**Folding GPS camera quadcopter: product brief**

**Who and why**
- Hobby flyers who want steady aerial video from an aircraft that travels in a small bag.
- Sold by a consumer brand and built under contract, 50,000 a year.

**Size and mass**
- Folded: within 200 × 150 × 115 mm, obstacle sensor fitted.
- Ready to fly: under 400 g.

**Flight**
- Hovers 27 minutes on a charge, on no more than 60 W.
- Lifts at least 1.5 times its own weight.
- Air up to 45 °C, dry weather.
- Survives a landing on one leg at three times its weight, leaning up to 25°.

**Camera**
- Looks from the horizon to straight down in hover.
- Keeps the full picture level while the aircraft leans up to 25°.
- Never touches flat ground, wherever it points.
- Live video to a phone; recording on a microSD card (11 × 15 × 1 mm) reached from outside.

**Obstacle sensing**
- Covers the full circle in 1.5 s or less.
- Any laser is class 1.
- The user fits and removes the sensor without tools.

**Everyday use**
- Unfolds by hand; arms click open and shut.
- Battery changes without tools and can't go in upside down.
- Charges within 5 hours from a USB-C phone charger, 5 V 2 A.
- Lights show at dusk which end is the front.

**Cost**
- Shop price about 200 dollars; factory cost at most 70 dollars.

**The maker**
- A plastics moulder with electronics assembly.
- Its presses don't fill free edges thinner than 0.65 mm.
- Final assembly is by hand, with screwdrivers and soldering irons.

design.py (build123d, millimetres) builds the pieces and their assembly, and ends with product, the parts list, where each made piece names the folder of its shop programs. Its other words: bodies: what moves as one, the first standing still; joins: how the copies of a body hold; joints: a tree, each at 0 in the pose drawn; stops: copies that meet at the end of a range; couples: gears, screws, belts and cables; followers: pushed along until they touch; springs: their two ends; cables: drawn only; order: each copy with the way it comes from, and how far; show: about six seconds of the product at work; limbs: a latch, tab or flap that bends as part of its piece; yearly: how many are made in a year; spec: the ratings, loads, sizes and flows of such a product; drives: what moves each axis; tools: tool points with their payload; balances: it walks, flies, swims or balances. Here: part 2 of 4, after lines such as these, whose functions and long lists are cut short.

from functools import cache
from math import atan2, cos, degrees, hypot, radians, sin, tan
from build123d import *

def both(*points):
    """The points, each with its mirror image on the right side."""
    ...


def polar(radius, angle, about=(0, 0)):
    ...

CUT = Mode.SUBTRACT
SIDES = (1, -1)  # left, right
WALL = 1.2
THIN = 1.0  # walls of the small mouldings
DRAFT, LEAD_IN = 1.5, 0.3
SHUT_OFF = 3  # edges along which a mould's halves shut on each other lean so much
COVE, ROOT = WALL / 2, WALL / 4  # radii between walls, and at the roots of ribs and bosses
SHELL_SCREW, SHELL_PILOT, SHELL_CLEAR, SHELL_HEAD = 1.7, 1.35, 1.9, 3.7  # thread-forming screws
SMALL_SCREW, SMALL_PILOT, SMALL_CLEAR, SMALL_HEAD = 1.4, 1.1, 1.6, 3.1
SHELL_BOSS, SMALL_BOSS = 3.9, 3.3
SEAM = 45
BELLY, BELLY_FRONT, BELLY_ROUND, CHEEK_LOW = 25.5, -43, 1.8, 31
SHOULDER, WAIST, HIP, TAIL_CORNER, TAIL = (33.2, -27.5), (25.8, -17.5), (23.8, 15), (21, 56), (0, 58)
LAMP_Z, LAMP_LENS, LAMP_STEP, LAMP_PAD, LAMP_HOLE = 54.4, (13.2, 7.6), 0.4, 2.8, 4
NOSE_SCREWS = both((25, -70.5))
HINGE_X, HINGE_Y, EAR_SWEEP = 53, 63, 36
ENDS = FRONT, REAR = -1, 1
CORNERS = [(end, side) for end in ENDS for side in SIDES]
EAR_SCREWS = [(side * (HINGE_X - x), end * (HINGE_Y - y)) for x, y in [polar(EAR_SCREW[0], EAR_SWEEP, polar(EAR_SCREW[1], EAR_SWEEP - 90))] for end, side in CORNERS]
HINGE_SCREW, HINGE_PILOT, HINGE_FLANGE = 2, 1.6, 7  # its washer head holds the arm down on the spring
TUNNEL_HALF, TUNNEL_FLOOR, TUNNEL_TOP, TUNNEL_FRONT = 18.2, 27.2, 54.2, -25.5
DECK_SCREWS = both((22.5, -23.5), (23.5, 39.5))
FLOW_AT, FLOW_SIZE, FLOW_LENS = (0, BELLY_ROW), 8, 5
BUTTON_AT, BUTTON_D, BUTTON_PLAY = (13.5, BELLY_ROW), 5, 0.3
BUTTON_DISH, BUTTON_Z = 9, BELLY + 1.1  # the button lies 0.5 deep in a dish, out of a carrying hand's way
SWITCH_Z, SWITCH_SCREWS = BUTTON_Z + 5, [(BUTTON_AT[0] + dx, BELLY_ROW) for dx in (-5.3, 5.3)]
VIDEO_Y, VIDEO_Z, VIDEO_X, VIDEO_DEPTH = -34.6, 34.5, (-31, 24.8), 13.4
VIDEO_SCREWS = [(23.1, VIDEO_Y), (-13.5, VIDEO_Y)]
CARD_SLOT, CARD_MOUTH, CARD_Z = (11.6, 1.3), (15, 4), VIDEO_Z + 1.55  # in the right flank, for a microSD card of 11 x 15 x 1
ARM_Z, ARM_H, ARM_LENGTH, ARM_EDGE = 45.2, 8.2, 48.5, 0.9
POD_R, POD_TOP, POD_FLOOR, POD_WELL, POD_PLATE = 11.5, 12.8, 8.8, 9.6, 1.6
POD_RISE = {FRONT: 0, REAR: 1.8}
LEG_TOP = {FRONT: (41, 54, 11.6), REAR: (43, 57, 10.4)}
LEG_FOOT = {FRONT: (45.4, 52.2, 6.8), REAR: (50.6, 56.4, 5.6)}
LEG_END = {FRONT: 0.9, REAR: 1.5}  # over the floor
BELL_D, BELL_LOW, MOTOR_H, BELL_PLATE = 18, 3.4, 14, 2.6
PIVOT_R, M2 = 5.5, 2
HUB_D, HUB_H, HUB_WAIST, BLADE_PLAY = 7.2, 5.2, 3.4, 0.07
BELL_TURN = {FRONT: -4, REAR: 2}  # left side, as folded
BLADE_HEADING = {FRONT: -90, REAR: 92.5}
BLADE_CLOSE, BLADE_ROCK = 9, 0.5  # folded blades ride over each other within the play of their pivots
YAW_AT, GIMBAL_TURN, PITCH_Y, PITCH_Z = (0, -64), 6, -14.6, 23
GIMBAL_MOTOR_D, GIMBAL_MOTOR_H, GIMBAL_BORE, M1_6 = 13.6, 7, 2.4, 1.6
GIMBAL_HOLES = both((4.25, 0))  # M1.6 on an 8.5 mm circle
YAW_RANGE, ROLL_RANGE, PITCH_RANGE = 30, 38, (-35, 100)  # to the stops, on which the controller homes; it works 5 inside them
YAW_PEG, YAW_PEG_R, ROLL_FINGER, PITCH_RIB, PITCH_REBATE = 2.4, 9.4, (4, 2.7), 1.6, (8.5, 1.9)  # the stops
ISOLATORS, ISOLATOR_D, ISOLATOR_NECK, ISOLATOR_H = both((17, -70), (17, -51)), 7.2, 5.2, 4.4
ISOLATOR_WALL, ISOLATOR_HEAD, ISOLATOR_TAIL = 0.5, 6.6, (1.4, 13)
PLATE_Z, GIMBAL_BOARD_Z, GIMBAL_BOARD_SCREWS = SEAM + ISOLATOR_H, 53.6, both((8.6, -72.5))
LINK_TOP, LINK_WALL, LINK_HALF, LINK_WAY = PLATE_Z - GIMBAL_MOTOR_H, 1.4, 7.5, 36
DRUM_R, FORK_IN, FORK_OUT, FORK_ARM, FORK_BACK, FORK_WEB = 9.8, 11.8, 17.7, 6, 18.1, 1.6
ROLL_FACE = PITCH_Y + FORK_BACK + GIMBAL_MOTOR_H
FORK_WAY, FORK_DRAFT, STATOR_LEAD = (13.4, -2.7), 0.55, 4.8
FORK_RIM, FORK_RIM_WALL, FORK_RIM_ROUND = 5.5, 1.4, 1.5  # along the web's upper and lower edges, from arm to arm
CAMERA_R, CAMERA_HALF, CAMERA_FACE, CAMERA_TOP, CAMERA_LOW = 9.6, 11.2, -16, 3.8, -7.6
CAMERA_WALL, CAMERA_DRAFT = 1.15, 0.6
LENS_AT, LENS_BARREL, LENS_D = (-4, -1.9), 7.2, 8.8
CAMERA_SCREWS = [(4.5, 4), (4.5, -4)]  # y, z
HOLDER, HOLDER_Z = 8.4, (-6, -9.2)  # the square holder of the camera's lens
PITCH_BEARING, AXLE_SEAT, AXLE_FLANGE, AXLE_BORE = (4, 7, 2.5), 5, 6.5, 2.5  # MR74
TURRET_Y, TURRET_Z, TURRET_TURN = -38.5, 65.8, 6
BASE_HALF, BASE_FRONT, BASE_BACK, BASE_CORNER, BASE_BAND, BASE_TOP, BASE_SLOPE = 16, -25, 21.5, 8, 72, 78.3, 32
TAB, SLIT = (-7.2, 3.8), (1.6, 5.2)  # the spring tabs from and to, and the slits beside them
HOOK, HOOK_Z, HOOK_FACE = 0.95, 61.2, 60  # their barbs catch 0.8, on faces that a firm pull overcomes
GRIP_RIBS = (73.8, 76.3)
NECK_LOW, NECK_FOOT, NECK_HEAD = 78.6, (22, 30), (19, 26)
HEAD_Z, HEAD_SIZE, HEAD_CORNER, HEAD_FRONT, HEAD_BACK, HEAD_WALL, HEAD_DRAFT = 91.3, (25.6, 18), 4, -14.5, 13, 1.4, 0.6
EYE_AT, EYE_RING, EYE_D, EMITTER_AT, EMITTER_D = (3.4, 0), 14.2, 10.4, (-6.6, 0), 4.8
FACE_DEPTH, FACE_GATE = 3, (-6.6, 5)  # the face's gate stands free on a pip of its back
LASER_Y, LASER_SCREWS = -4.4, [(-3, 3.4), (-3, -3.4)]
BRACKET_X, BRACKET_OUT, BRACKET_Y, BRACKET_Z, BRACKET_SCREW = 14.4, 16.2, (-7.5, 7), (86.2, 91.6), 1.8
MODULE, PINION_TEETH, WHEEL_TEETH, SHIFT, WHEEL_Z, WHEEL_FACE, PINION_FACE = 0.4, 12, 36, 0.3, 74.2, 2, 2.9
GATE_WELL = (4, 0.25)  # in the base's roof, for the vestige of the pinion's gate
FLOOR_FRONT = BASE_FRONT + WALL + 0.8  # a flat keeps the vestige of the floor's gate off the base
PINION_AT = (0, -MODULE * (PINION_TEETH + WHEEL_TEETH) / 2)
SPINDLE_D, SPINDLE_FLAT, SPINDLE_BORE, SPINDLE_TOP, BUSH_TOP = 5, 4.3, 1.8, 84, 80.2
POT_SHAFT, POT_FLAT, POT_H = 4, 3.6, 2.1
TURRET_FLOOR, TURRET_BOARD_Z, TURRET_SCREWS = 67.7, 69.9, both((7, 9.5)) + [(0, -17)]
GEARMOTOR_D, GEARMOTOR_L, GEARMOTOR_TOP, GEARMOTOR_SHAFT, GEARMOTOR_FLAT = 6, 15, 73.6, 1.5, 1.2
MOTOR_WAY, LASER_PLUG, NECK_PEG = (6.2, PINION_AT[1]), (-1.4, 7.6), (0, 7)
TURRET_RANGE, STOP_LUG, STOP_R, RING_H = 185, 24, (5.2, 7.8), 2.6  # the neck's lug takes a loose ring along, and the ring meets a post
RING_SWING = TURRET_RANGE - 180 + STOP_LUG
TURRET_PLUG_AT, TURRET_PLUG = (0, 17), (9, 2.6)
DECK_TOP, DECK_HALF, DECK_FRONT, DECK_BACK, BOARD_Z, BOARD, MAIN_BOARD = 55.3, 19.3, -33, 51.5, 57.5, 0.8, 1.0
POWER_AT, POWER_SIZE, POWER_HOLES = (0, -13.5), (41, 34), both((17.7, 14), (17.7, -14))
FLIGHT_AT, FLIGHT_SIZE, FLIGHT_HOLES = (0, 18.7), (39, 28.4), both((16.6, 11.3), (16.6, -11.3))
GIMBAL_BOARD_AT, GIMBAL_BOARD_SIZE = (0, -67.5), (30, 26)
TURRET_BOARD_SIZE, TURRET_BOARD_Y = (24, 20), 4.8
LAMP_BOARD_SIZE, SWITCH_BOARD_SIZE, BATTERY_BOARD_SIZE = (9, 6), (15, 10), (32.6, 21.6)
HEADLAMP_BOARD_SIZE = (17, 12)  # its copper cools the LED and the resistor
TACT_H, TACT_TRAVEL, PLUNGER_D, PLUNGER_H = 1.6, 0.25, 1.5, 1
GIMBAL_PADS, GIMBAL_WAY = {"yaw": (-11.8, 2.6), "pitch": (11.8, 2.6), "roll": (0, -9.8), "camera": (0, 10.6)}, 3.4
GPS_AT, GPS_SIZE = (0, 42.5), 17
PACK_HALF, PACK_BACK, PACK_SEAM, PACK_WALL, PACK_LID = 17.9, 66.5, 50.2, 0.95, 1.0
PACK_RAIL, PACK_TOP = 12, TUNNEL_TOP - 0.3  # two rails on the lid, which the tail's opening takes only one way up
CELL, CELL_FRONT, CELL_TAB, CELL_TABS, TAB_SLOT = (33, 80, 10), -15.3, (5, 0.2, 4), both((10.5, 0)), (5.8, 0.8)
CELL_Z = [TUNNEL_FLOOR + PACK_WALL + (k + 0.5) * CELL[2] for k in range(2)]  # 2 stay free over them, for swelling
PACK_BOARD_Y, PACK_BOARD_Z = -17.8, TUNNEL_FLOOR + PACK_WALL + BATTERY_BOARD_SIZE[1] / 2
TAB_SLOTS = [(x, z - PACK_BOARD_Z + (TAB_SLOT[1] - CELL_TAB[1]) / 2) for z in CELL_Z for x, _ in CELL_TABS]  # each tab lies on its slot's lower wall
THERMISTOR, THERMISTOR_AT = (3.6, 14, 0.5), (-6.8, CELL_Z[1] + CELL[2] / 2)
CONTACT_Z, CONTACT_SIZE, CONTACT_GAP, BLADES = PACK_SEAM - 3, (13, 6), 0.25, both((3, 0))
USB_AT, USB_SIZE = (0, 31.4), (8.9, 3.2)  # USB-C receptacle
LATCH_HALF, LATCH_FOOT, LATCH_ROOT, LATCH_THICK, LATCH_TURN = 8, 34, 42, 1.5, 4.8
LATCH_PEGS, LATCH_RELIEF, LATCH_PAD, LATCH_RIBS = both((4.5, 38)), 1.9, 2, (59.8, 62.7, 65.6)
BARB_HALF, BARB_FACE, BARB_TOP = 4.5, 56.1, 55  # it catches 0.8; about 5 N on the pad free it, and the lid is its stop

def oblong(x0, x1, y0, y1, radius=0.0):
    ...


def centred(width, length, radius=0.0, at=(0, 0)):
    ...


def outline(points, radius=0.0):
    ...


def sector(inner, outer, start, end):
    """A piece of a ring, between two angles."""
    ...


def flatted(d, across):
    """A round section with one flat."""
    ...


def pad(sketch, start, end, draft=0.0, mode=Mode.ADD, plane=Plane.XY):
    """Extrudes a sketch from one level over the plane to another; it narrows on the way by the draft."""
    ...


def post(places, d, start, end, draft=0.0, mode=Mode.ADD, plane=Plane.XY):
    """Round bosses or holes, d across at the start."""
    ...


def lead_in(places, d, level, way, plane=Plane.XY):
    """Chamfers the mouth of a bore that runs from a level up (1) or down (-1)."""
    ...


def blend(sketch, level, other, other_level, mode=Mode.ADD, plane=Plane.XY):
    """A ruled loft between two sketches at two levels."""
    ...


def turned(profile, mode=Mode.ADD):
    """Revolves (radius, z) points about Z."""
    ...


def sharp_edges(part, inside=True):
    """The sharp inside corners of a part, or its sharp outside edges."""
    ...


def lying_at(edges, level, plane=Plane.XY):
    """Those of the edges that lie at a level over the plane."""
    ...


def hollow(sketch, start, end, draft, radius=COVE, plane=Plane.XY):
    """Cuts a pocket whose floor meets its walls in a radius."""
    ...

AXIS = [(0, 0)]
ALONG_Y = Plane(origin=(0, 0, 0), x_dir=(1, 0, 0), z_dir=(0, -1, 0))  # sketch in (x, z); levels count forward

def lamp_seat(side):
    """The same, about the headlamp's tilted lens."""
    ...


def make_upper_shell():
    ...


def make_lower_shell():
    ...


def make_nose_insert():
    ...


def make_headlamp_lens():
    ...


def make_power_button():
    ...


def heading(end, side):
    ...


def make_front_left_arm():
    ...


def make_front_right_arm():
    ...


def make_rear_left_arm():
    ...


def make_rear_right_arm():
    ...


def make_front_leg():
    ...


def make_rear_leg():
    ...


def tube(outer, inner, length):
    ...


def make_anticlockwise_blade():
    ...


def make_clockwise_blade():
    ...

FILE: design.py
def make_antenna():
    with BuildPart() as strip:
        pad(oblong(-0.5, 0, -1.2, 1.2), 0, -28)
    return strip.part


def make_gimbal_stator():
    with BuildPart() as stator:
        post(AXIS, GIMBAL_MOTOR_D, 0, 2)
        post(AXIS, GIMBAL_MOTOR_D - 3.4, 2.3, 4.7)
        post(AXIS, 5.6, 2, 4.9)
        post(AXIS, GIMBAL_BORE + 1.05, 0, 5, mode=CUT)
        post(GIMBAL_HOLES, M1_6, 0, 2, mode=CUT)
    return stator.part


def make_gimbal_rotor():
    with BuildPart() as rotor:
        post(AXIS, GIMBAL_MOTOR_D, 2.3, GIMBAL_MOTOR_H)
        post(AXIS, GIMBAL_MOTOR_D - 3, 2.3, GIMBAL_MOTOR_H - 2.05, mode=CUT)
        post(AXIS, GIMBAL_BORE + 1, 0.2, GIMBAL_MOTOR_H - 2)
        post(AXIS, GIMBAL_BORE, 0, GIMBAL_MOTOR_H, mode=CUT)
        post(GIMBAL_HOLES, M1_6, GIMBAL_MOTOR_H - 2.05, GIMBAL_MOTOR_H, mode=CUT)
    return rotor.part


def motor_holes(start, end, plane=Plane.XY, lead=False):
    if lead:
        post([(0, STATOR_LEAD)], 2, start, end, mode=CUT, plane=plane)
    post(GIMBAL_HOLES, M1_6 + 0.2, start, end, mode=CUT, plane=plane)
    post(AXIS, GIMBAL_BORE + 0.6, start, end, mode=CUT, plane=plane)


def isolator_core():
    """The hollow of an isolator."""
    bore, middle = ISOLATOR_NECK / 2 - ISOLATOR_WALL, ISOLATOR_H / 2
    with BuildPart() as core:
        with BuildSketch(Plane.XZ):
            with BuildLine():
                ball = ThreePointArc((bore, 0.8), (ISOLATOR_D / 2 - ISOLATOR_WALL, middle), (bore, ISOLATOR_H - 0.8))
                Polyline(ball @ 1, (bore, ISOLATOR_H + WALL), (0, ISOLATOR_H + WALL + 1), (0, -WALL - 1), (bore, -WALL - 1), ball @ 0)
            make_face()
        revolve(axis=Axis.Z)
    return core.part


def make_isolator():
    """A thin silicone ball between two grooves, with a tail to pull it in by. At 30 Shore A it gives 0.75 N/mm, and
    four hang the gimbal at about 50 Hz, where the rotors turn at 123 to 172."""
    neck, head, tail, top = ISOLATOR_NECK / 2, ISOLATOR_HEAD / 2, ISOLATOR_TAIL[0] / 2, ISOLATOR_H + WALL
    groove = [(head, -WALL - 0.5), (head, -WALL), (neck, -WALL), (neck, 0), (head, 0), (head, ISOLATOR_WALL), (neck + 0.05, ISOLATOR_WALL)]
    upper = [(r, ISOLATOR_H - z) for r, z in groove[::-1]]
    with BuildPart() as part:
        with BuildSketch(Plane.XZ):
            with BuildLine():
                ThreePointArc(groove[-1], (ISOLATOR_D / 2, ISOLATOR_H / 2), upper[0])
                Polyline(*upper, (tail, top + 1.8), (tail, ISOLATOR_TAIL[1]), (0, ISOLATOR_TAIL[1]), (0, -WALL - 1), (head - 0.4, -WALL - 1), *groove)
            make_face()
        revolve(axis=Axis.Z)
        add(isolator_core(), mode=CUT)
    return part.part


def make_gimbal_plate():
    local = lambda places: [(x, y - YAW_AT[1]) for x, y in places]
    with BuildPart() as plate:
        pad(oblong(-21, 21, -11.5, 17, 3.5), 0, WALL)
        post(local(GIMBAL_BOARD_SCREWS), SMALL_BOSS, WALL, GIMBAL_BOARD_Z - PLATE_Z, 1)
        post(both((8.6, 6.5)), 2, WALL, GIMBAL_BOARD_Z - PLATE_Z, 1)
        post(local(GIMBAL_BOARD_SCREWS), SMALL_PILOT, 0, GIMBAL_BOARD_Z - PLATE_Z, mode=CUT)
        post(local(ISOLATORS), ISOLATOR_NECK, 0, WALL, mode=CUT)
        lead_in(local(ISOLATORS), ISOLATOR_NECK, 0, 1)
        with BuildLine(mode=Mode.PRIVATE) as track:  # the slot whose ends stop the yaw link's peg
            swing = YAW_RANGE - degrees(0.2 / YAW_PEG_R)
            CenterArc((0, 0), YAW_PEG_R, 90 - swing, 2 * swing)
        with BuildSketch():
            SlotArc(track.edge(), YAW_PEG + 0.4)
        extrude(amount=WALL, mode=CUT)
        motor_holes(0, WALL, lead=True)
    return plate.part


def keyhole(radius, half, length):
    """A disc with a tail along x."""
    with BuildSketch() as sketch:
        Circle(radius)
        add(oblong(0, length, -half, half))
    return sketch.sketch


def make_yaw_link():
    back, under, cup = ROLL_FACE + LINK_WALL, LINK_TOP - LINK_WALL, GIMBAL_MOTOR_D / 2 + 0.4
    upright = Plane((0, 0, PITCH_Z), x_dir=(1, 0, 0), z_dir=(0, -1, 0))
    with BuildPart() as link:
        pad(Rot(0, 0, 90) * keyhole(cup + THIN, LINK_HALF, LINK_TOP - PITCH_Z), -ROLL_FACE, -back, plane=upright)
        blend(oblong(-LINK_HALF, LINK_HALF, under - 0.15, LINK_TOP), -ROLL_FACE, oblong(-LINK_HALF + 0.8, LINK_HALF - 0.8, under + 0.15, LINK_TOP), 7, plane=ALONG_Y)
        post(AXIS, 2 * (cup + THIN), -ROLL_FACE, 3 - ROLL_FACE, plane=upright)  # rim round the roll motor
        post(AXIS, 2 * cup, -ROLL_FACE, 4 - ROLL_FACE, mode=CUT, plane=upright)
        for side in SIDES:  # gussets
            pad(outline([(ROLL_FACE, under), (ROLL_FACE - 5, under), (ROLL_FACE, under - 6)]), side * 4.2, side * 5.2, plane=Plane.YZ)
        # Stops: a peg in the plate's slot, and a finger whose flanks the fork's web meets
        post([(0, YAW_PEG_R)], YAW_PEG, PLATE_Z, LINK_TOP - 0.3, -0.6)
        post([(0, YAW_PEG_R)], YAW_PEG, PLATE_Z, PLATE_Z + WALL, 0.6)
        half, keel = ROLL_FINGER[0] / 2, (FORK_ARM - 0.19) / cos(radians(ROLL_RANGE))
        flank, crown = keel + half * tan(radians(ROLL_RANGE)), keel + ROLL_FINGER[1]
        pad(outline([(0, keel), (half, flank), (half, crown), (-half, crown), (-half, flank)]), -ROLL_FACE, FORK_WEB - FORK_BACK - PITCH_Y, 0.6, plane=upright)
        post(GIMBAL_HOLES, 3.5, under - 1, under, mode=CUT)
        motor_holes(under - 1, LINK_TOP)
        motor_holes(-ROLL_FACE, -back, upright, lead=True)
        post([(0, LINK_WAY)], 3.5, -ROLL_FACE, -back, mode=CUT, plane=ALONG_Y)
    return link.part


def fork_side(inset=0.0):
    """An arm of the fork with its drum, in (y, z)."""
    back = FORK_BACK - (FORK_WEB + inset - THIN if inset else 0)
    root, end = (FORK_ARM - 0.1 - inset + (FORK_BACK - y) * tan(radians(SHUT_OFF)) for y in (0, back))
    with BuildSketch() as sketch:
        Circle(DRUM_R - inset)
        add(outline([(0, root), (back, end), (back, -end), (0, -root)]))
        if inset:
            fillet(sketch.vertices().filter_by(lambda v: v.X > 1), THIN)
    return sketch.sketch


def fork_gap(rim=0.0, radius=FORK_WEB / 2):
    """The room between the arms. The motor's seat is square; the right arm takes the draft for both."""
    front, web = -DRUM_R - 1, FORK_BACK - FORK_WEB - rim
    with BuildSketch() as sketch:
        add(outline([(FORK_IN, web), (FORK_IN, front), (-FORK_IN, front), ((web - front) * tan(radians(2 * FORK_DRAFT)) - FORK_IN, web)]))
        fillet(sketch.vertices().group_by(Axis.Y)[-1], radius)
    return sketch.sketch


def fork_channel():
    """The web with its two rims, which carry on the walls of the arms."""
    web, edge = FORK_BACK - FORK_WEB, FORK_ARM - 0.1
    floor, mouth = (edge - FORK_RIM_WALL + (FORK_BACK - y) * tan(radians(SHUT_OFF)) for y in (web, 0))
    with BuildPart() as channel:
        pad(fork_side() & oblong(web - FORK_RIM - FORK_RIM_ROUND, web, -DRUM_R, DRUM_R), -FORK_IN, FORK_IN, plane=Plane.YZ)
        pad(oblong(web, FORK_BACK, -edge, edge), -FORK_IN, FORK_IN, plane=Plane.YZ)
        pad(outline([(0, -mouth), (web, -floor), (web, floor), (0, mouth)], COVE), -FORK_IN, FORK_IN, mode=CUT, plane=Plane.YZ)
        pad(fork_gap(FORK_RIM, FORK_RIM_ROUND), -DRUM_R - 1, DRUM_R + 1, mode=CUT)
    return channel.part


def make_fork():
    web = FORK_BACK - FORK_WEB
    with BuildPart() as fork:
        for side in SIDES:
            pad(fork_side(), side * (FORK_IN - 1), side * FORK_OUT, plane=Plane.YZ)
        pad(fork_gap(), -DRUM_R - 1, DRUM_R + 1, mode=CUT)
        add(fork_channel())
        rib = oblong(-FORK_IN - 0.6, PITCH_REBATE[1] - CAMERA_HALF - 0.1, -PITCH_RIB / 2 - 0.2, PITCH_RIB / 2 + 0.2)
        pad(rib, -web, -PITCH_REBATE[0] - 0.2, DRAFT, plane=ALONG_Y)  # the pitch stop, in the camera's rebate
        for side in SIDES:
            hollow(fork_side(THIN), side * FORK_OUT, side * (FORK_IN + WALL), DRAFT, plane=Plane.YZ)
            post([FORK_WAY], 3, side * (FORK_IN - 1), side * FORK_OUT, mode=CUT, plane=Plane.YZ)
        motor_holes(-FORK_BACK, -web, ALONG_Y)
        post(GIMBAL_HOLES, 3.6, -web, LINK_WALL - FORK_BACK, mode=CUT, plane=ALONG_Y)
        motor_holes(FORK_IN, FORK_OUT, Plane(origin=(0, 0, 0), x_dir=(0, 0, 1), z_dir=(1, 0, 0)), lead=True)
        post(AXIS, AXLE_SEAT + 0.1, 1 - FORK_IN, -FORK_OUT, mode=CUT, plane=Plane.YZ)
        lead_in(AXIS, AXLE_SEAT + 0.1, -FORK_IN - WALL, 1, Plane.YZ)
    return fork.part


def make_fork_cap():
    with BuildPart() as cap:
        pad(fork_side(), 0, THIN, 12)
        pad(fork_side(THIN + 0.1), 0, -0.9)
        pad(fork_side(2 * THIN + 0.1), -0.9, 0, mode=CUT)
        post(AXIS, 10.4, 0, -0.9, 45)
        turned([(1.2, THIN + 0.1), (1.9, 0.1), (3.2, 0.1), (4.3, THIN + 0.1)], CUT)  # the ring dimple
    return cap.part


def camera_side(inset=0.0):
    """The camera's housing, in (y, z)."""
    r, face = CAMERA_R - inset, CAMERA_FACE + inset
    corners = [(face, CAMERA_TOP - 0.75 * inset), (face, CAMERA_LOW + 0.9 * inset)]
    turns = [degrees(atan2(z, y)) % 360 - way * degrees(atan2((y * y + z * z - r * r) ** 0.5, r)) for (y, z), way in zip(corners, SIDES)]
    with BuildSketch() as sketch:
        with BuildLine():
            Polyline(polar(r, turns[0]), *corners, polar(r, turns[1]))
            ThreePointArc(polar(r, turns[0]), (r, 0), polar(r, turns[1]))
        make_face()
        fillet(sketch.vertices().group_by(Axis.X)[0], 1.3 - 0.6 * inset)
    return sketch.sketch


def camera_face():
    """On the housing's front, looking out along the lens."""
    lean = radians(CAMERA_DRAFT)
    return Plane((0, CAMERA_FACE + (CAMERA_HALF - THIN) * tan(lean), 0), x_dir=(cos(lean), -sin(lean), 0), z_dir=(-sin(lean), -cos(lean), 0))


def pitch_rebate(wall=0.0):
    """What the fork's rib sweeps in the camera's housing, in (y, z); with a wall, that and its backing."""
    ends = [[polar(r, -pitch, polar(PITCH_RIB / 2 + wall, way * 90 - pitch)) for r in (CAMERA_R / 2, 2 * CAMERA_R)] for pitch, way in zip(PITCH_RANGE, SIDES)]
    with BuildSketch() as sketch:
        add(outline([*ends[1], polar(2 * CAMERA_R, -sum(PITCH_RANGE) / 2), *ends[0][::-1]]))
        Circle(PITCH_REBATE[0] - wall, mode=CUT)
    return sketch.sketch


def make_camera_housing():
    bore, outer, width = PITCH_BEARING
    far, ledge = THIN - CAMERA_HALF, PITCH_REBATE[1] - CAMERA_HALF
    with BuildPart() as housing:
        pad(camera_side(), CAMERA_HALF - THIN, -CAMERA_HALF, CAMERA_DRAFT, plane=Plane.YZ)
        fillet(housing.edges().group_by(Axis.X)[0], 0.7)
        pad(camera_side(CAMERA_WALL), CAMERA_HALF - THIN, far, CAMERA_DRAFT, CUT, Plane.YZ)
        # The pitch stop's rebate, bearing seat and sunk screws, behind the right drum
        pad(pitch_rebate(THIN) & camera_side(CAMERA_WALL - 0.3), far - 0.2, ledge + THIN, plane=Plane.YZ)
        post(AXIS, outer + 2, far - 0.2, width + 0.9 - CAMERA_HALF, plane=Plane.YZ)
        post(CAMERA_SCREWS, SMALL_HEAD + 1.9, far - 0.2, ledge + THIN, plane=Plane.YZ)
        pad(pitch_rebate(), -CAMERA_HALF, ledge, mode=CUT, plane=Plane.YZ)
        post(AXIS, outer + 0.1, -CAMERA_HALF, width - CAMERA_HALF, mode=CUT, plane=Plane.YZ)
        lead_in(AXIS, outer + 0.1, -CAMERA_HALF, 1, Plane.YZ)
        post(AXIS, outer - 1, -CAMERA_HALF, 0, mode=CUT, plane=Plane.YZ)
        post(CAMERA_SCREWS, SMALL_HEAD, -CAMERA_HALF, ledge, mode=CUT, plane=Plane.YZ)
        post(CAMERA_SCREWS, SMALL_CLEAR, -CAMERA_HALF, 0, mode=CUT, plane=Plane.YZ)
        x, z = LENS_AT  # a pad against the flat of the lens holder sets the horizon
        pad(oblong(far - 0.2, x - HOLDER / 2 - 0.02, z - 3.2, z + 3.2), HOLDER_Z[0] - 0.6, HOLDER_Z[1] + 0.8, plane=camera_face())
        pad(centred(19, 9, 0.8, (-0.4, LENS_AT[1])), -0.1, 1, mode=CUT, plane=camera_face())
        post([LENS_AT], LENS_BARREL + 0.1, 1, -CAMERA_WALL - 0.2, mode=CUT, plane=camera_face())
    return housing.part


def make_camera_side():
    """The housing's lid, with the well for the pitch motor."""
    seam, seat, well = CAMERA_HALF - THIN, FORK_IN - GIMBAL_MOTOR_H, GIMBAL_MOTOR_D + 0.7
    foot = PITCH_REBATE[1] - seam
    with BuildPart() as lid:
        pad(camera_side(), seam, CAMERA_HALF, 25, plane=Plane.YZ)
        post(AXIS, well + 2 * THIN + 0.4, seam, seat - WALL, 1, plane=Plane.YZ)
        post(CAMERA_SCREWS, SMALL_BOSS + 0.1, seat - WALL, foot, 0.6, plane=Plane.YZ)
        post(AXIS, well + 0.2, CAMERA_HALF, seat, 1, CUT, Plane.YZ)
        post(CAMERA_SCREWS, SMALL_PILOT, foot, -2, mode=CUT, plane=Plane.YZ)
        motor_holes(seat - WALL, seat, Plane(origin=(0, 0, 0), x_dir=(0, 0, 1), z_dir=(1, 0, 0)))
    return lid.part


def make_camera_module():
    """Sensor board, holder and M7 lens barrel, which looks along z."""
    with BuildPart() as module:
        post(AXIS, LENS_BARREL, -0.3, -CAMERA_WALL - 0.05)
        chamfer(module.edges().group_by(Axis.Z)[-1], LEAD_IN)
        post(AXIS, LENS_BARREL + 0.8, -CAMERA_WALL - 0.05, HOLDER_Z[0])
        pad(centred(HOLDER, HOLDER, 1), *HOLDER_Z)
        pad(centred(9.6, 9.6), HOLDER_Z[1], HOLDER_Z[1] - BOARD)
    return module.part


def dome(d, rim, height):
    with BuildPart() as part:
        with BuildSketch(Plane.XZ):
            with BuildLine():
                TangentArc((0, rim + height), (d / 2, rim), tangent=(1, 0))
                Polyline((d / 2, rim), (d / 2, 0), (0, 0), (0, rim + height))
            make_face()
        revolve(axis=Axis.Z)
    return part.part


def make_camera_glass():
    rim = 0.2
    with BuildPart() as glass:
        add(dome(LENS_D, rim, 0.9))
        add(Pos(0, 0, -rim) * dome(LENS_BARREL, rim, 0.6), mode=CUT)  # an even shell, which leaves the lens in focus
    return glass.part


def make_pitch_bearing_outer():
    return tube(PITCH_BEARING[1], PITCH_BEARING[1] - 1.5, PITCH_BEARING[2])


def make_pitch_bearing_inner():
    return tube(PITCH_BEARING[1] - 1.55, PITCH_BEARING[0], PITCH_BEARING[2])


def axle_profile():
    """(radius, z) from the flange, whose seat is z = 0, to the tip."""
    journal, shoulder = PITCH_BEARING[0] / 2 - 0.005, FORK_IN + WALL - CAMERA_HALF
    tip = shoulder + PITCH_BEARING[2] + 0.3
    return [(AXLE_FLANGE / 2, -0.8), (AXLE_FLANGE / 2, 0), (AXLE_SEAT / 2, 0), (AXLE_SEAT / 2, shoulder), (journal, shoulder), (journal, tip - 0.3), (journal - 0.3, tip)]


def make_axle_sleeve():
    """Keeps the camera's lead off the axle's edges."""
    profile = axle_profile()
    return tube(AXLE_BORE - 0.04, AXLE_BORE - 1, profile[-1][1] - profile[0][1] + 0.6)


def make_pitch_axle():
    """Hollow, for the camera's lead."""
    profile = axle_profile()
    with BuildPart() as axle:
        turned([*profile, (AXLE_BORE / 2, profile[-1][1]), (AXLE_BORE / 2, profile[0][1])])
    return axle.part


def base_plan(inset=0.0):
    r = BASE_HALF - inset
    with BuildSketch() as sketch:
        with BuildLine():
            waist = BASE_FRONT + BASE_HALF
            ThreePointArc((-r, waist), (0, BASE_FRONT + inset), (r, waist))
            Polyline((r, waist), (r, BASE_BACK - inset), (-r, BASE_BACK - inset), (-r, waist))
        make_face()
        fillet(sketch.vertices().group_by(Axis.Y)[-1], BASE_CORNER - inset)
    return sketch.sketch


def turret_windows():
    """What the turret passes through in the upper shell."""
    slots = [oblong(side * (BASE_HALF - WALL - HOOK - 0.2), side * (BASE_HALF + 0.1), TAB[0] - 0.2, TAB[1] + 0.2) for side in SIDES]
    return [*slots, centred(2 * MOTOR_WAY[0] + 3, GEARMOTOR_D + 3, 3, PINION_AT), centred(TURRET_PLUG[0] + 2.1, TURRET_PLUG[1] + 2.1, at=TURRET_PLUG_AT)]


def turret_hook(side):
    ramp, outer, tip = HOOK_Z + 0.04, BASE_HALF, HOOK_Z - 3
    barb = ramp - (HOOK - 0.05) / tan(radians(HOOK_FACE))
    profile = [(outer - WALL, TURRET_Z), (outer, TURRET_Z), (outer + 0.05, ramp), (outer + HOOK, barb), (outer + HOOK, barb - 0.4), (outer - 0.15, tip), (outer - WALL + 0.1, tip)]
    with BuildPart() as part:
        pad(outline([(side * x, z) for x, z in profile]), -TAB[0], -TAB[1], plane=ALONG_Y)
        pad(oblong(0, side * (outer + 2), *TAB), TURRET_Z, tip, SHUT_OFF, Mode.INTERSECT)
    return part.part


def make_turret_base():
    lean, roof = (BASE_BAND - TURRET_Z) * tan(radians(DRAFT)), BASE_TOP - WALL
    with BuildPart() as base:
        pad(base_plan(), TURRET_Z, BASE_BAND, DRAFT)
        pad(base_plan(lean), BASE_BAND, BASE_TOP, BASE_SLOPE)
        fillet(base.edges().group_by(Axis.Z)[-1], 0.6)
        for side in SIDES:
            for z in GRIP_RIBS:
                x = BASE_HALF - lean - (z - BASE_BAND) * tan(radians(BASE_SLOPE))
                pad(oblong(side * (x - 1.2), side * (x + 0.65), TAB[0] - 0.4, TAB[1] - 0.6, 0.5), z - 1.1, z + 0.45, 8)
        pad(base_plan(WALL), TURRET_Z, BASE_BAND - 0.35, DRAFT, CUT)
        hollow(base_plan(WALL + (BASE_BAND - 0.35 - TURRET_Z) * tan(radians(DRAFT))), BASE_BAND - 0.35, roof, BASE_SLOPE)
        add([turret_hook(side) for side in SIDES])
        for y in (TAB[0] - SLIT[0] / 2, TAB[1] + SLIT[0] / 2):
            pad(centred(40, SLIT[0], at=(0, y)), TURRET_Z, TURRET_Z + SLIT[1], SHUT_OFF, CUT)
        # The well over the pinion, the stop ring's two posts, the spindle's bush, and posts for board and floor
        post([PINION_AT], GATE_WELL[0], roof, roof + GATE_WELL[1], 30, CUT)
        for side in SIDES:
            face = 90 + side * (RING_SWING + STOP_LUG / 2)
            pad(sector(*STOP_R, *sorted((face, face + side * STOP_LUG))), BASE_TOP - 0.3, BASE_TOP + 1.1)
        post(AXIS, SPINDLE_D + 2.2, WHEEL_Z + WHEEL_FACE + 0.6, BUSH_TOP)
        post(AXIS, SPINDLE_D + 0.32, WHEEL_Z, BUSH_TOP, 0.7, CUT)
        lead_in(AXIS, SPINDLE_D + 0.25, WHEEL_Z + WHEEL_FACE + 0.6, 1)
        post(TURRET_SCREWS, SMALL_BOSS + 0.2, roof + 0.3, TURRET_BOARD_Z + BOARD, 1)
        post(TURRET_SCREWS, SMALL_PILOT + 0.08, TURRET_BOARD_Z, roof - 1.4, 0.7, CUT)
    return base.part


def make_turret_floor():
    top = TURRET_FLOOR + WALL
    with BuildPart() as floor:
        pad(base_plan(WALL + 0.25) & oblong(-BASE_HALF, BASE_HALF, FLOOR_FRONT, BASE_BACK), TURRET_FLOOR, top)
        for side in SIDES:  # room for the tabs to give
            pad(oblong(side * (BASE_HALF - WALL - 1), side * BASE_HALF, TAB[0] - 1, TAB[1] + 1), TURRET_FLOOR, top, mode=CUT)
        post(TURRET_SCREWS[:2], SMALL_BOSS + 0.3, top, TURRET_BOARD_Z)
        post(TURRET_SCREWS[2:], SMALL_BOSS + 0.3, top, TURRET_BOARD_Z + BOARD)
        post(TURRET_SCREWS, SMALL_CLEAR, TURRET_FLOOR, TURRET_BOARD_Z + BOARD, mode=CUT)
        post([PINION_AT], GEARMOTOR_D + 2.3, top, top + 2.8, 1)
        post([PINION_AT], GEARMOTOR_D + 2.3, TURRET_FLOOR, TURRET_FLOOR - 2.5, 1)
        post([PINION_AT], GEARMOTOR_D + 0.2, TURRET_FLOOR - 2.5, top + 2.8, 0.6, CUT)
        pad(centred(TURRET_PLUG[0] + 0.1, TURRET_PLUG[1] + 0.1, at=TURRET_PLUG_AT), TURRET_FLOOR, top, mode=CUT)
        x, y = LASER_PLUG  # through this window the laser's lead comes out of the spindle and is plugged to the board
        pad(oblong(x - 3.4, x + 3.4, -3, y + 2.6, 0.8), TURRET_FLOOR, top, mode=CUT)
        post([MOTOR_WAY], 1.8, TURRET_FLOOR, top, mode=CUT)
    return floor.part

def gear_outline(teeth, shift):
    """Involute teeth of 20 degrees, one of them on x, with 0.06 of backlash on each gear."""
    pitch, pressure = MODULE * teeth / 2, radians(20)
    base, root, tip = pitch * cos(pressure), pitch - MODULE * (1.25 - shift), pitch + MODULE * (1 + shift)
    involute = lambda r: (t := max(r * r / base**2 - 1, 0) ** 0.5) - atan2(t, 1)
    half = lambda r: degrees((MODULE * (radians(90) + 2 * shift * tan(pressure)) - 0.06) / (2 * pitch) + involute(pitch) - involute(r))
    radii = (root, (root + tip) / 2, tip)
    with BuildSketch() as sketch:
        with BuildLine():
            for k in range(teeth):
                at = 360 * k / teeth
                rise, fall = ([polar(r, at + way * half(r)) for r in radii] for way in (-1, 1))
                ThreePointArc(*rise)
                Line(rise[2], fall[2])
                ThreePointArc(*fall)
                Line(fall[0], polar(root, at + 360 / teeth - half(root)))
        make_face()
    return sketch.sketch


def make_turret_wheel():
    """The wheel with its hollow spindle, flatted for the neck above and the potentiometer below."""
    top = WHEEL_Z + WHEEL_FACE
    with BuildPart() as wheel:
        pad(gear_outline(WHEEL_TEETH, -SHIFT), WHEEL_Z, top)
        post(AXIS, SPINDLE_D + 2, top, top + 0.4)
        post(AXIS, SPINDLE_D, top, BUSH_TOP + 0.1)
        pad(flatted(SPINDLE_D, SPINDLE_FLAT), BUSH_TOP + 0.1, SPINDLE_TOP)
        pad(flatted(POT_SHAFT, POT_FLAT), WHEEL_Z, TURRET_BOARD_Z + 0.3)
        post(AXIS, SPINDLE_BORE, TURRET_BOARD_Z, WHEEL_Z, mode=CUT)
        post(AXIS, SPINDLE_BORE, WHEEL_Z, SPINDLE_TOP, -0.6, CUT)
    return wheel.part


def make_turret_stop_ring():
    """Its tab stands between the base's posts, in the way of the neck's lug."""
    bore = SPINDLE_D + 2.5
    with BuildPart() as ring:
        post(AXIS, bore + 2.2, 0, RING_H)
        pad(sector(bore / 2 + 0.5, STOP_R[1], 90 - STOP_LUG / 2, 90 + STOP_LUG / 2), 0, RING_H)
        post(AXIS, bore, 0, RING_H, mode=CUT)
        lead_in(AXIS, bore - 0.1, 0, 1)
    return ring.part


def make_turret_pinion():
    """The flat drives it, and it is shut in between the motor and the base's roof."""
    with BuildPart() as pinion:
        pad(gear_outline(PINION_TEETH, SHIFT), 0, PINION_FACE)
        pad(flatted(GEARMOTOR_SHAFT - 0.02, GEARMOTOR_FLAT - 0.01), 0, PINION_FACE, mode=CUT)
        lead_in(AXIS, GEARMOTOR_SHAFT - 0.1, 0, 1)
    return pinion.part


def make_gearmotor():
    with BuildPart() as motor:
        post(AXIS, GEARMOTOR_D, 0, -GEARMOTOR_L)
        post(AXIS, GEARMOTOR_SHAFT + 0.05, 0, -3, mode=CUT)
    return motor.part


def make_gearmotor_shaft():
    with BuildPart() as shaft:
        post(AXIS, GEARMOTOR_SHAFT, -2.95, 0.3)
        pad(flatted(GEARMOTOR_SHAFT, GEARMOTOR_FLAT), 0.3, 2.9)
    return shaft.part


def make_potentiometer():
    with BuildPart() as body:
        pad(centred(11, 10.4, 1.5), 0, POT_H)
        post(AXIS, 6.05, 0, POT_H, mode=CUT)
    return body.part


def make_potentiometer_rotor():
    with BuildPart() as rotor:
        post(AXIS, 6, 0.1, POT_H)
        pad(flatted(POT_SHAFT + 0.04, POT_FLAT + 0.04), 0, POT_H, mode=CUT)
    return rotor.part


def head_floor():
    """The underside of the head, which rises with its draft."""
    lean = radians(HEAD_DRAFT)
    return Plane((0, HEAD_FRONT, HEAD_Z - HEAD_SIZE[1] / 2), x_dir=(1, 0, 0), z_dir=(0, -sin(lean), cos(lean)))


def make_turret_neck():
    top = HEAD_Z - HEAD_SIZE[1] / 2
    round_ends = lambda size, wall=0.0: centred(size[0] - 2 * wall, size[1] - 2 * wall, size[0] / 2 - wall - 0.5)
    with BuildPart() as neck:
        blend(round_ends(NECK_FOOT), NECK_LOW, round_ends(NECK_HEAD), top + 0.5)
        split(bisect_by=head_floor(), keep=Keep.BOTTOM)
        blend(round_ends(NECK_FOOT, WALL), NECK_LOW, round_ends(NECK_HEAD, 0.7), top - THIN, CUT)
        fillet(sharp_edges(neck), COVE)
        # The stop lug, the peg that clocks the head, and the hub
        pad(sector(*STOP_R, -90 - STOP_LUG / 2, -90 + STOP_LUG / 2), BASE_TOP + 1.4, top - THIN / 2)
        post([NECK_PEG], 2, top - THIN / 2, top + HEAD_WALL - LEAD_IN)
        post([NECK_PEG], 2, top + HEAD_WALL - LEAD_IN, top + HEAD_WALL, 45)
        post(AXIS, SPINDLE_D + 2.2, BUSH_TOP + 0.1, SPINDLE_TOP)
        pad(flatted(SPINDLE_D + 0.1, SPINDLE_FLAT + 0.1), BUSH_TOP, SPINDLE_TOP, mode=CUT)
        pad(flatted(SPINDLE_D + 0.1 + 2 * LEAD_IN, SPINDLE_FLAT + 0.1 + 2 * LEAD_IN), BUSH_TOP + 0.1, BUSH_TOP + 0.2 + LEAD_IN, 45, CUT)
    return neck.part


def head_section(inset=0.0):
    return centred(HEAD_SIZE[0] - 2 * inset, HEAD_SIZE[1] - 2 * inset, HEAD_CORNER - inset, (0, HEAD_Z))


def make_turret_head():
    front, back = -HEAD_FRONT, -HEAD_BACK
    posts = [(x, HEAD_Z + z) for x, z in LASER_SCREWS]
    with BuildPart() as head:
        pad(head_section(), front, back, HEAD_DRAFT, plane=ALONG_Y)
        fillet(head.edges().group_by(Axis.Y)[-1], 1.2)
        pad(head_section(HEAD_WALL), front, back + WALL, HEAD_DRAFT, CUT, ALONG_Y)
        pad(head_section(THIN), front, front - 0.3 - WALL, mode=CUT, plane=ALONG_Y)
        # Posts for the laser module and the seat of the neck
        post(posts, SMALL_BOSS + 0.2, back + WALL / 2, -LASER_Y, 0.6, plane=ALONG_Y)
        post(posts, SMALL_PILOT, -LASER_Y, -LASER_Y - 8, mode=CUT, plane=ALONG_Y)
        post(AXIS, SPINDLE_D + 2.3, NECK_LOW, SPINDLE_TOP + 0.3, mode=CUT)
        post([NECK_PEG], 2.1, NECK_LOW, SPINDLE_TOP + 0.3, mode=CUT)
        post([(HEAD_SIZE[0] / 2 + 1.5, BRACKET_SCREW)], 4.4, HEAD_Z + 9, BRACKET_Z[1], 1, CUT)  # scallop for the driver
    return head.part


def make_turret_face():
    """Its front is z = 0."""
    with BuildPart() as face:
        pad(Pos(0, -HEAD_Z) * head_section(THIN + 0.05), 0, -WALL)
        post([EYE_AT], EYE_RING, -WALL, -FACE_DEPTH, 25)
        post([FACE_GATE], 1.4, -WALL, -FACE_DEPTH, DRAFT)
        post([EYE_AT], EYE_RING, 0, 0.25)
        post([EMITTER_AT], EMITTER_D + 1.2, 0, 0.25)
        post([EYE_AT], EYE_RING - 1.2, 0.25, -FACE_DEPTH, 21, CUT)
        post([EMITTER_AT], EMITTER_D + 0.1, 0.25, -WALL, mode=CUT)
    return face.part


def make_turret_lens():
    with BuildPart() as lens:
        add(dome(EYE_D, THIN, 2.2))
        post(AXIS, EYE_D + 1.8, 0, THIN)
    return lens.part


def make_laser_module():
    """Its board's back is z = 0."""
    reach = LASER_Y - HEAD_FRONT - 0.3
    with BuildPart() as module:
        pad(centred(21, 13.6, 2.5), 0, BOARD)
        post([EYE_AT], EYE_D - 0.6, BOARD, reach - 3 - THIN - 0.3)
        post([EMITTER_AT], EMITTER_D, BOARD, reach)
        post(LASER_SCREWS, SMALL_CLEAR, 0, BOARD, mode=CUT)
    return module.part


def make_turret_bracket():
    low, top = BRACKET_Z
    flank = HEAD_SIZE[0] / 2 - 0.4
    with BuildPart() as bracket:
        pad(oblong(flank - 3, BRACKET_OUT, *BRACKET_Y, 2), low, top)
        fillet(bracket.edges().filter_by(Plane.XY), 0.4)
        with BuildSketch(Plane.XY.offset(top + 0.9)):  # the eye at its back
            with Locations((BRACKET_X - 0.6, BRACKET_Y[1] + 3.2)):
                Circle(1.05)
        revolve(axis=Axis((0, BRACKET_Y[1] + 0.6, top + 0.9), (1, 0, 0)))
        lean = radians(HEAD_DRAFT)
        split(bisect_by=Plane((HEAD_SIZE[0] / 2, HEAD_FRONT, 0), z_dir=(cos(lean), sin(lean), 0)))
        post([(BRACKET_X, BRACKET_SCREW)], SMALL_PILOT, top, low + 0.9, mode=CUT)
    return bracket.part


def block(size, height):
    with BuildPart() as part:
        pad(centred(*size), 0, height)
    return part.part


def make_turret_plug():
    return block(TURRET_PLUG, 5)


def make_turret_socket():
    with BuildPart() as socket:
        pad(centred(TURRET_PLUG[0] + 2, TURRET_PLUG[1] + 2), 0, -4)
        pad(centred(TURRET_PLUG[0] + 0.04, TURRET_PLUG[1] + 0.04), 0, -2.75, mode=CUT)
    return socket.part


def shifted(places, by):
    return [(x + by[0], y + by[1]) for x, y in places]


def make_deck():
    posts = shifted(POWER_HOLES, POWER_AT) + shifted(FLIGHT_HOLES, FLIGHT_AT)
    wall = TUNNEL_FRONT - CONTACT_GAP - 1.1
    with BuildPart() as deck:
        with BuildSketch(Plane.XY.offset(TUNNEL_TOP)):
            add(oblong(-DECK_HALF, DECK_HALF, DECK_FRONT, DECK_BACK, 1))
            for x, y in DECK_SCREWS[::2]:
                with Locations((0, y)):
                    SlotCenterToCenter(2 * x, 4.6)
            with Locations((0, POWER_AT[1] + 1), (0, FLIGHT_AT[1])):  # air for the boards
                RectangleRounded(24, 18, 3, mode=CUT)
        extrude(amount=DECK_TOP - TUNNEL_TOP)
        for side in SIDES:  # the tunnel's upper guides
            pad(oblong(side * TUNNEL_HALF, side * DECK_HALF, wall - 1.3, DECK_BACK - 3), TUNNEL_TOP, PACK_SEAM - 1.5, 0.6)
        low = CONTACT_Z - CONTACT_SIZE[1] / 2 - 1
        pad(oblong(-12, 12, wall - 1.3, wall), TUNNEL_TOP, low, 0.6)
        fillet([e for e in lying_at(sharp_edges(deck), TUNNEL_TOP) if e.length > 20], COVE)
        pad(centred(CONTACT_SIZE[0] + 0.2, 4, at=(0, wall)), low - 1, CONTACT_Z + CONTACT_SIZE[1] / 2, 0.6, CUT)
        for side in SIDES:  # gussets on the plug's wall
            gusset = lambda half, front: oblong(side * 9.6 - half, side * 9.6 + half, front, wall - 0.5)
            blend(gusset(0.65, DECK_FRONT), TUNNEL_TOP, gusset(0.5, wall - 1.6), low)
        post(posts, SMALL_BOSS - 0.2, DECK_TOP, BOARD_Z, 1)
        post(posts, SMALL_PILOT, BOARD_Z, TUNNEL_TOP - 0.2, mode=CUT)
        post(DECK_SCREWS, SHELL_CLEAR, TUNNEL_TOP, DECK_TOP, mode=CUT)
    return deck.part


def board(size, thickness, holes=(), radius=1.5):
    with BuildPart() as part:
        pad(centred(*size, radius), 0, thickness)
        for at, d in holes:
            post([at], d, 0, thickness, mode=CUT)
    return part.part


def screw_holes(places, origin=(0, 0)):
    return [((x - origin[0], y - origin[1]), SMALL_CLEAR) for x, y in places]


def make_power_board():
    return board(POWER_SIZE, MAIN_BOARD, screw_holes(POWER_HOLES))


def make_flight_board():
    return board(FLIGHT_SIZE, MAIN_BOARD, screw_holes(FLIGHT_HOLES))


def make_gimbal_board():
    return board(GIMBAL_BOARD_SIZE, BOARD, screw_holes(GIMBAL_BOARD_SCREWS, GIMBAL_BOARD_AT) + [((0, YAW_AT[1] - GIMBAL_BOARD_AT[1]), GIMBAL_WAY)])


def make_turret_board():
    return board(TURRET_BOARD_SIZE, BOARD, screw_holes(TURRET_SCREWS[:2], (0, TURRET_BOARD_Y)) + [((0, -TURRET_BOARD_Y), POT_SHAFT + 0.6)])


def make_switch_board():
    return board(SWITCH_BOARD_SIZE, BOARD, screw_holes(SWITCH_SCREWS, BUTTON_AT))


def make_battery_board():
    with BuildPart() as part:
        add(board(BATTERY_BOARD_SIZE, BOARD))
        with BuildSketch():  # plated, for the cells' tabs
            with Locations(*TAB_SLOTS):
                SlotOverall(*TAB_SLOT)
        extrude(amount=BOARD, mode=CUT)
    return part.part


def make_lamp_board():
    return board(LAMP_BOARD_SIZE, BOARD, radius=2.5)


def make_headlamp_board():
    return board(HEADLAMP_BOARD_SIZE, BOARD, radius=5)


def make_tact_switch():
    with BuildPart() as switch:
        pad(centred(3, 2.6), 0, TACT_H - 0.4)
        post(AXIS, PLUNGER_D + 0.04, TACT_H - PLUNGER_H - TACT_TRAVEL, TACT_H, mode=CUT)
    return switch.part


def make_tact_plunger():
    with BuildPart() as plunger:
        post(AXIS, PLUNGER_D, TACT_H - PLUNGER_H, TACT_H)
    return plunger.part


def make_gps_module():
    with BuildPart() as module:
        pad(centred(GPS_SIZE, GPS_SIZE), 0, 2.6)
        pad(centred(GPS_SIZE - 2, GPS_SIZE - 2, 1.5), 2.6, 6)
        post(AXIS, 1.5, 6, 6.4)
    return module.part


def make_video_module():
    with BuildPart() as module:
        pad(oblong(*VIDEO_X, -VIDEO_DEPTH / 2, VIDEO_DEPTH / 2, 1), 0, BOARD)
        pad(centred(22, 10, at=(1, 0)), BOARD, 2.8)  # shield
        pad(oblong(VIDEO_X[0] + 0.2, VIDEO_X[0] + 14.4, -6.2, 6.2), BOARD, 2.3)  # push-push holder for a microSD card
        pad(centred(11.2, 1.1, at=(0, CARD_Z - VIDEO_Z)), VIDEO_X[0], VIDEO_X[0] + 14, mode=CUT, plane=Plane.YZ)
        post([(x, 0) for x, _ in VIDEO_SCREWS], SMALL_CLEAR, 0, BOARD, mode=CUT)
    return module.part


def make_flow_camera():
    with BuildPart() as module:
        pad(centred(FLOW_SIZE, FLOW_SIZE), 0, 4)
        post(AXIS, FLOW_LENS, 0, -THIN)
    return module.part


def pack_plan(inset=0.0):
    return oblong(inset - PACK_HALF, PACK_HALF - inset, TUNNEL_FRONT + inset, PACK_BACK - inset, 1.8 - inset / 2)


def board_ribs(start, end):
    for y in (PACK_BOARD_Y + 0.55, PACK_BOARD_Y - BOARD - 0.55):
        for x, _ in both((12.5, 0)):
            pad(centred(5, 0.9, at=(x, y)), start, end)


def socket_notch():
    with BuildPart() as part:
        pad(centred(CONTACT_SIZE[0] + 0.8, 4, at=(0, TUNNEL_FRONT)), PACK_SEAM, CONTACT_Z - CONTACT_SIZE[1] / 2 - 0.05, SHUT_OFF)
    return part.part


def make_battery_case():
    floor = TUNNEL_FLOOR + PACK_WALL
    with BuildPart() as case:
        pad(pack_plan(), PACK_SEAM, TUNNEL_FLOOR, 0.6)
        fillet(case.edges().group_by(Axis.Z)[0], 0.7)
        hollow(pack_plan(PACK_WALL), PACK_SEAM, floor, 0.6, PACK_WALL / 2)
        board_ribs(floor, floor + 1)
        add(socket_notch(), mode=CUT)
        pad(centred(USB_SIZE[0] + 0.4, USB_SIZE[1] + 0.4, 1.6, USB_AT), -TUNNEL_FRONT, -TUNNEL_FRONT - 2, mode=CUT, plane=ALONG_Y)
    return case.part


def make_battery_lid():
    top = PACK_SEAM + PACK_LID
    with BuildPart() as lid:
        pad(pack_plan(), PACK_SEAM, top, 10)
        for side in SIDES:  # tongues that locate it in the case
            pad(oblong(side * (PACK_HALF - PACK_WALL - 1), side * (PACK_HALF - PACK_WALL - 0.1), TUNNEL_FRONT + 10, PACK_BACK - 4), PACK_SEAM, PACK_SEAM - 0.8)
        board_ribs(PACK_SEAM, PACK_SEAM - 1.2)
        for side in SIDES:
            pad(oblong(side * (PACK_RAIL - 0.5), side * (PACK_RAIL + 0.5), TUNNEL_FRONT + 0.6, PACK_BACK - 0.6), top, PACK_TOP)
        fillet([e for e in lying_at(sharp_edges(lid), top) if e.length > PACK_RAIL], PACK_LID / 2)
        post(LATCH_PEGS, 2, top, top + 1.5)
        post(LATCH_PEGS, 2, top + 1.5, top + 1.5 + LEAD_IN, 45)
    return lid.part


def make_battery_latch():
    """A tongue over the closed lid, with a barb and a ribbed thumb pad; its tip is relieved for the bend."""
    foot, under, back, top = PACK_SEAM + PACK_LID, PACK_TOP - LATCH_THICK, TAIL[1] + 0.5, PACK_TOP + LATCH_PAD
    profile = [(LATCH_FOOT, foot), (LATCH_ROOT - 0.5, foot), (LATCH_ROOT, under), (BARB_FACE, under), (PACK_BACK, under + LATCH_RELIEF), (PACK_BACK, top), (back + 0.3, top), (back, PACK_TOP), (LATCH_FOOT, PACK_TOP)]
    with BuildPart() as latch:
        pad(outline(profile), -LATCH_HALF, LATCH_HALF, plane=Plane.YZ)
        pad(outline([(BARB_FACE - 3.6, PACK_TOP), (BARB_FACE, PACK_TOP), (BARB_FACE, BARB_TOP), (BARB_FACE - 0.7, BARB_TOP)]), -BARB_HALF, BARB_HALF, plane=Plane.YZ)
        for y in LATCH_RIBS:
            pad(centred(2 * LATCH_HALF - 1, 1.3, at=(0, y)), top, top + 0.5, 15)
        post(LATCH_PEGS, 2.1, foot, PACK_TOP, mode=CUT)
    return latch.part


def make_cell():
    """Its tabs leave the middle of its front, which is the origin."""
    with BuildPart() as cell:
        pad(centred(CELL[0], CELL[2], 2), 0, -CELL[1], plane=ALONG_Y)
        for at in CELL_TABS:
            pad(centred(*CELL_TAB[:2], at=at), 0, CELL_TAB[2], plane=ALONG_Y)
    return cell.part


def make_thermistor():
    return block(THERMISTOR[:2], THERMISTOR[2])


def make_battery_socket():
    """Its mouth is z = 0."""
    with BuildPart() as socket:
        pad(centred(*CONTACT_SIZE), 0, TUNNEL_FRONT - PACK_BOARD_Y + BOARD)
        for at in BLADES:
            pad(centred(0.82, 4.2, at=at), 0, -5, mode=CUT)
    return socket.part


def make_battery_plug():
    with BuildPart() as plug:
        pad(centred(*CONTACT_SIZE), 0.05, 5)
        pad(centred(CONTACT_SIZE[0] + 3, CONTACT_SIZE[1]), 0.05, 1.1)
        pad(centred(CONTACT_SIZE[0] + 3, CONTACT_SIZE[1]), 2.45, 3.4)
        for at in BLADES:
            pad(centred(0.8, 4, at=at), 0.05, -4.5)
    return plug.part


def make_usb_socket():
    with BuildPart() as socket:
        pad(centred(*USB_SIZE, 1.4), 0, 5.5)
        pad(centred(USB_SIZE[0] - 0.6, USB_SIZE[1] - 0.6, 1.1), 5.5, 1, mode=CUT)
        pad(centred(6.6, 0.7), 1, 5)
    return socket.part


def pan_screw(d, length, head, height, flange=0):
    """A cross-recessed pan head screw, the head's seat on z = 0; with a flange, a washer head."""
    with BuildPart() as screw:
        post(AXIS, head, 0, height)
        fillet(screw.edges().group_by(Axis.Z)[-1], height / 2)
        if flange:
            post(AXIS, flange, 0, 0.6)
        post(AXIS, d, 0, -length)
        chamfer(screw.edges().group_by(Axis.Z)[0], d / 5)
        with BuildSketch(Plane.XY.offset(height)):
            Rectangle(head / 2, head / 8)
            Rectangle(head / 8, head / 2)
        extrude(amount=-height / 2, mode=CUT)
    return screw.part


def make_shell_screw():
    return pan_screw(SHELL_SCREW, 6, 3.2, 1.4)


def make_small_screw():
    return pan_screw(SMALL_SCREW, 4, 2.7, 1.15)


def make_long_screw():
    return pan_screw(SMALL_SCREW, 6, 2.7, 1.15)


def make_motor_screw():
    return pan_screw(M2, 4, 3.6, 1.8, 5)


def make_hinge_screw():
    return pan_screw(HINGE_SCREW, 6, 4, 1.9, HINGE_FLANGE)


def make_gimbal_screw():
    return pan_screw(M1_6, 3, 3.2, 1.3)


def arm_place(end, side):
    return Location((side * HINGE_X, end * HINGE_Y, ARM_Z), (0, 0, heading(end, side)))


def motor_place(end, side):
    return arm_place(end, side) * Pos(ARM_LENGTH, 0, POD_FLOOR + POD_RISE[end])


def sided(angle, side):
    return angle if side > 0 else 180 - angle


def bell_place(end, side):
    """Its x points to the outer blade."""
    return Location(motor_place(end, side).position, (0, 0, sided(BELL_TURN[end], side)))


def pivot_place(end, side, outer):
    return bell_place(end, side) * Pos(outer * PIVOT_R, 0, MOTOR_H)


def blade_place(end, side, outer):
    turn = BLADE_HEADING[end] - end * BLADE_CLOSE * (outer < 0)
    return Location(pivot_place(end, side, outer).position, (0, 0, sided(turn, side))) * Pos(0, 0, BLADE_PLAY + HUB_H / 2) * Rot(0, -outer * BLADE_ROCK, 0) * Pos(0, 0, -HUB_H / 2)


def antenna_place(side):
    top, low = LEG_TOP[REAR][1] - 1.1, LEG_FOOT[REAR][1] - 1.1
    return arm_place(REAR, side) * Pos(top, 0, 0) * Rot(0, degrees(atan2(top - low, ARM_Z - LEG_END[REAR] - 4.2)), 0) * Pos(0, 0, -1)


def screws(frame, places, level, down=False):
    """Screws whose heads bear on a level of a frame, from above or (down) from below."""
    return [frame * Location((x, y, level), (180 * down, 0, 0)) for x, y in places]


FRAME = Location()
YAW = Location((*YAW_AT, 0), (0, 0, GIMBAL_TURN))
FORK = YAW * Pos(0, PITCH_Y, PITCH_Z)
YAW_MOTOR = Location((*YAW_AT, PLATE_Z), (180, 0, 0))
ROLL_MOTOR = YAW * Location((0, ROLL_FACE, PITCH_Z), (90, 0, 0))
PITCH_MOTOR = FORK * Location((FORK_IN, 0, 0), (0, -90, 0))
GIMBAL_ROTORS = [YAW_MOTOR * Rot(0, 0, -GIMBAL_TURN), ROLL_MOTOR, PITCH_MOTOR]
LENS = FORK * camera_face().location * Pos(*LENS_AT)
LEFTWARD = FORK * Plane.YZ.location
TURRET = Pos(0, TURRET_Y)
HEAD = TURRET * Rot(0, 0, TURRET_TURN)
SPINDLE = HEAD
LASER = HEAD * Location((0, LASER_Y, HEAD_Z), (90, 0, 0))
FACE = HEAD * Location((0, HEAD_FRONT + 0.3, HEAD_Z), (90, 0, 0))
PINION = TURRET * Location((*PINION_AT, 0), (0, 0, 90 + 180 / PINION_TEETH - TURRET_TURN * WHEEL_TEETH / PINION_TEETH))
CONTACT = Location((0, TUNNEL_FRONT, CONTACT_Z), (90, 0, 0))
PACK_BOARD = Location((0, PACK_BOARD_Y, PACK_BOARD_Z), (90, 0, 0))
SWITCH_BOARD = Location((*BUTTON_AT, SWITCH_Z + BOARD), (0, 180, 0))
BLADE_PLACES = [(end, side, outer) for end, side in CORNERS for outer in SIDES]

if __name__ == "__main__":
    legs = {FRONT: make_front_leg(), REAR: make_rear_leg()}
    blades = {1: make_anticlockwise_blade(), -1: make_clockwise_blade()}
    shell_screw, small_screw, gimbal_screw, motor_screw = make_shell_screw(), make_small_screw(), make_gimbal_screw(), make_motor_screw()
    lamp_board, long_screw = make_lamp_board(), make_long_screw()
    copies = lambda piece, places: [place * piece for place in places]
    arms, motors = [arm_place(*c) for c in CORNERS], [motor_place(*c) for c in CORNERS]
    lamps = [lamp_seat(side).location for side in SIDES]
    assembly = Compound(children=[
        FRAME * make_lower_shell(),  # Lower shell-1
        FRAME * make_upper_shell(),  # Upper shell-1
        FRAME * make_nose_insert(),  # Nose insert-1
        *copies(make_headlamp_lens(), [p * Pos(0, 0, -LAMP_STEP) for p in lamps]),  # Headlamp lens
        *copies(make_headlamp_board(), [p * Pos(0, 0, -LAMP_PAD - BOARD) for p in lamps]),  # Headlamp board
        *copies(shell_screw, screws(FRAME, NOSE_SCREWS + EAR_SCREWS, SEAM - WALL, True)),  # Shell screw
        FRAME * make_deck(),  # Deck-1
        *copies(shell_screw, screws(FRAME, DECK_SCREWS, DECK_TOP)),  # Deck screw
        Pos(*POWER_AT, BOARD_Z) * make_power_board(),  # Power board-1
        Pos(*FLIGHT_AT, BOARD_Z) * make_flight_board(),  # Flight board-1
        *copies(small_screw, screws(FRAME, shifted(POWER_HOLES, POWER_AT) + shifted(FLIGHT_HOLES, FLIGHT_AT), BOARD_Z + MAIN_BOARD)),  # Board screw
        Pos(*GPS_AT, DECK_TOP) * make_gps_module(),  # GPS module-1
        Pos(0, VIDEO_Y, VIDEO_Z) * make_video_module(),  # Video module-1
        Pos(*FLOW_AT, BELLY + WALL) * make_flow_camera(),  # Flow camera-1
        Pos(*BUTTON_AT, BUTTON_Z) * make_power_button(),  # Power button-1
        SWITCH_BOARD * make_switch_board(),  # Switch board-1
        SWITCH_BOARD * Pos(0, 0, BOARD) * make_tact_switch(),  # Tact switch-1
        SWITCH_BOARD * Pos(0, 0, BOARD) * make_tact_plunger(),  # Tact switch plunger-1
        *copies(small_screw, screws(FRAME, SWITCH_SCREWS, SWITCH_Z + BOARD) + screws(FRAME, VIDEO_SCREWS, VIDEO_Z + BOARD)),  # Belly screw
        CONTACT * Pos(0, 0, CONTACT_GAP) * make_battery_plug(),  # Battery plug-1
        FRAME * make_battery_case(),  # Battery case-1
        FRAME * make_battery_lid(),  # Battery lid-1
        FRAME * make_battery_latch(),  # Battery latch-1
        *copies(make_cell(), [Location((0, CELL_FRONT, z), (0, turn, 0)) for z, turn in zip(CELL_Z, (180, 0))]),  # Cell
        Pos(THERMISTOR_AT[0], CELL_FRONT + THERMISTOR[1] / 2, THERMISTOR_AT[1]) * make_thermistor(),  # Thermistor-1
        PACK_BOARD * make_battery_board(),  # Battery board-1
        CONTACT * make_battery_socket(),  # Battery socket-1
        Location((USB_AT[0], PACK_BOARD_Y - BOARD, USB_AT[1]), (90, 0, 0)) * make_usb_socket(),  # USB socket-1
        arms[0] * make_front_left_arm(),  # Front left arm-1
        arms[1] * make_front_right_arm(),  # Front right arm-1
        arms[2] * make_rear_left_arm(),  # Rear left arm-1
        arms[3] * make_rear_right_arm(),  # Rear right arm-1
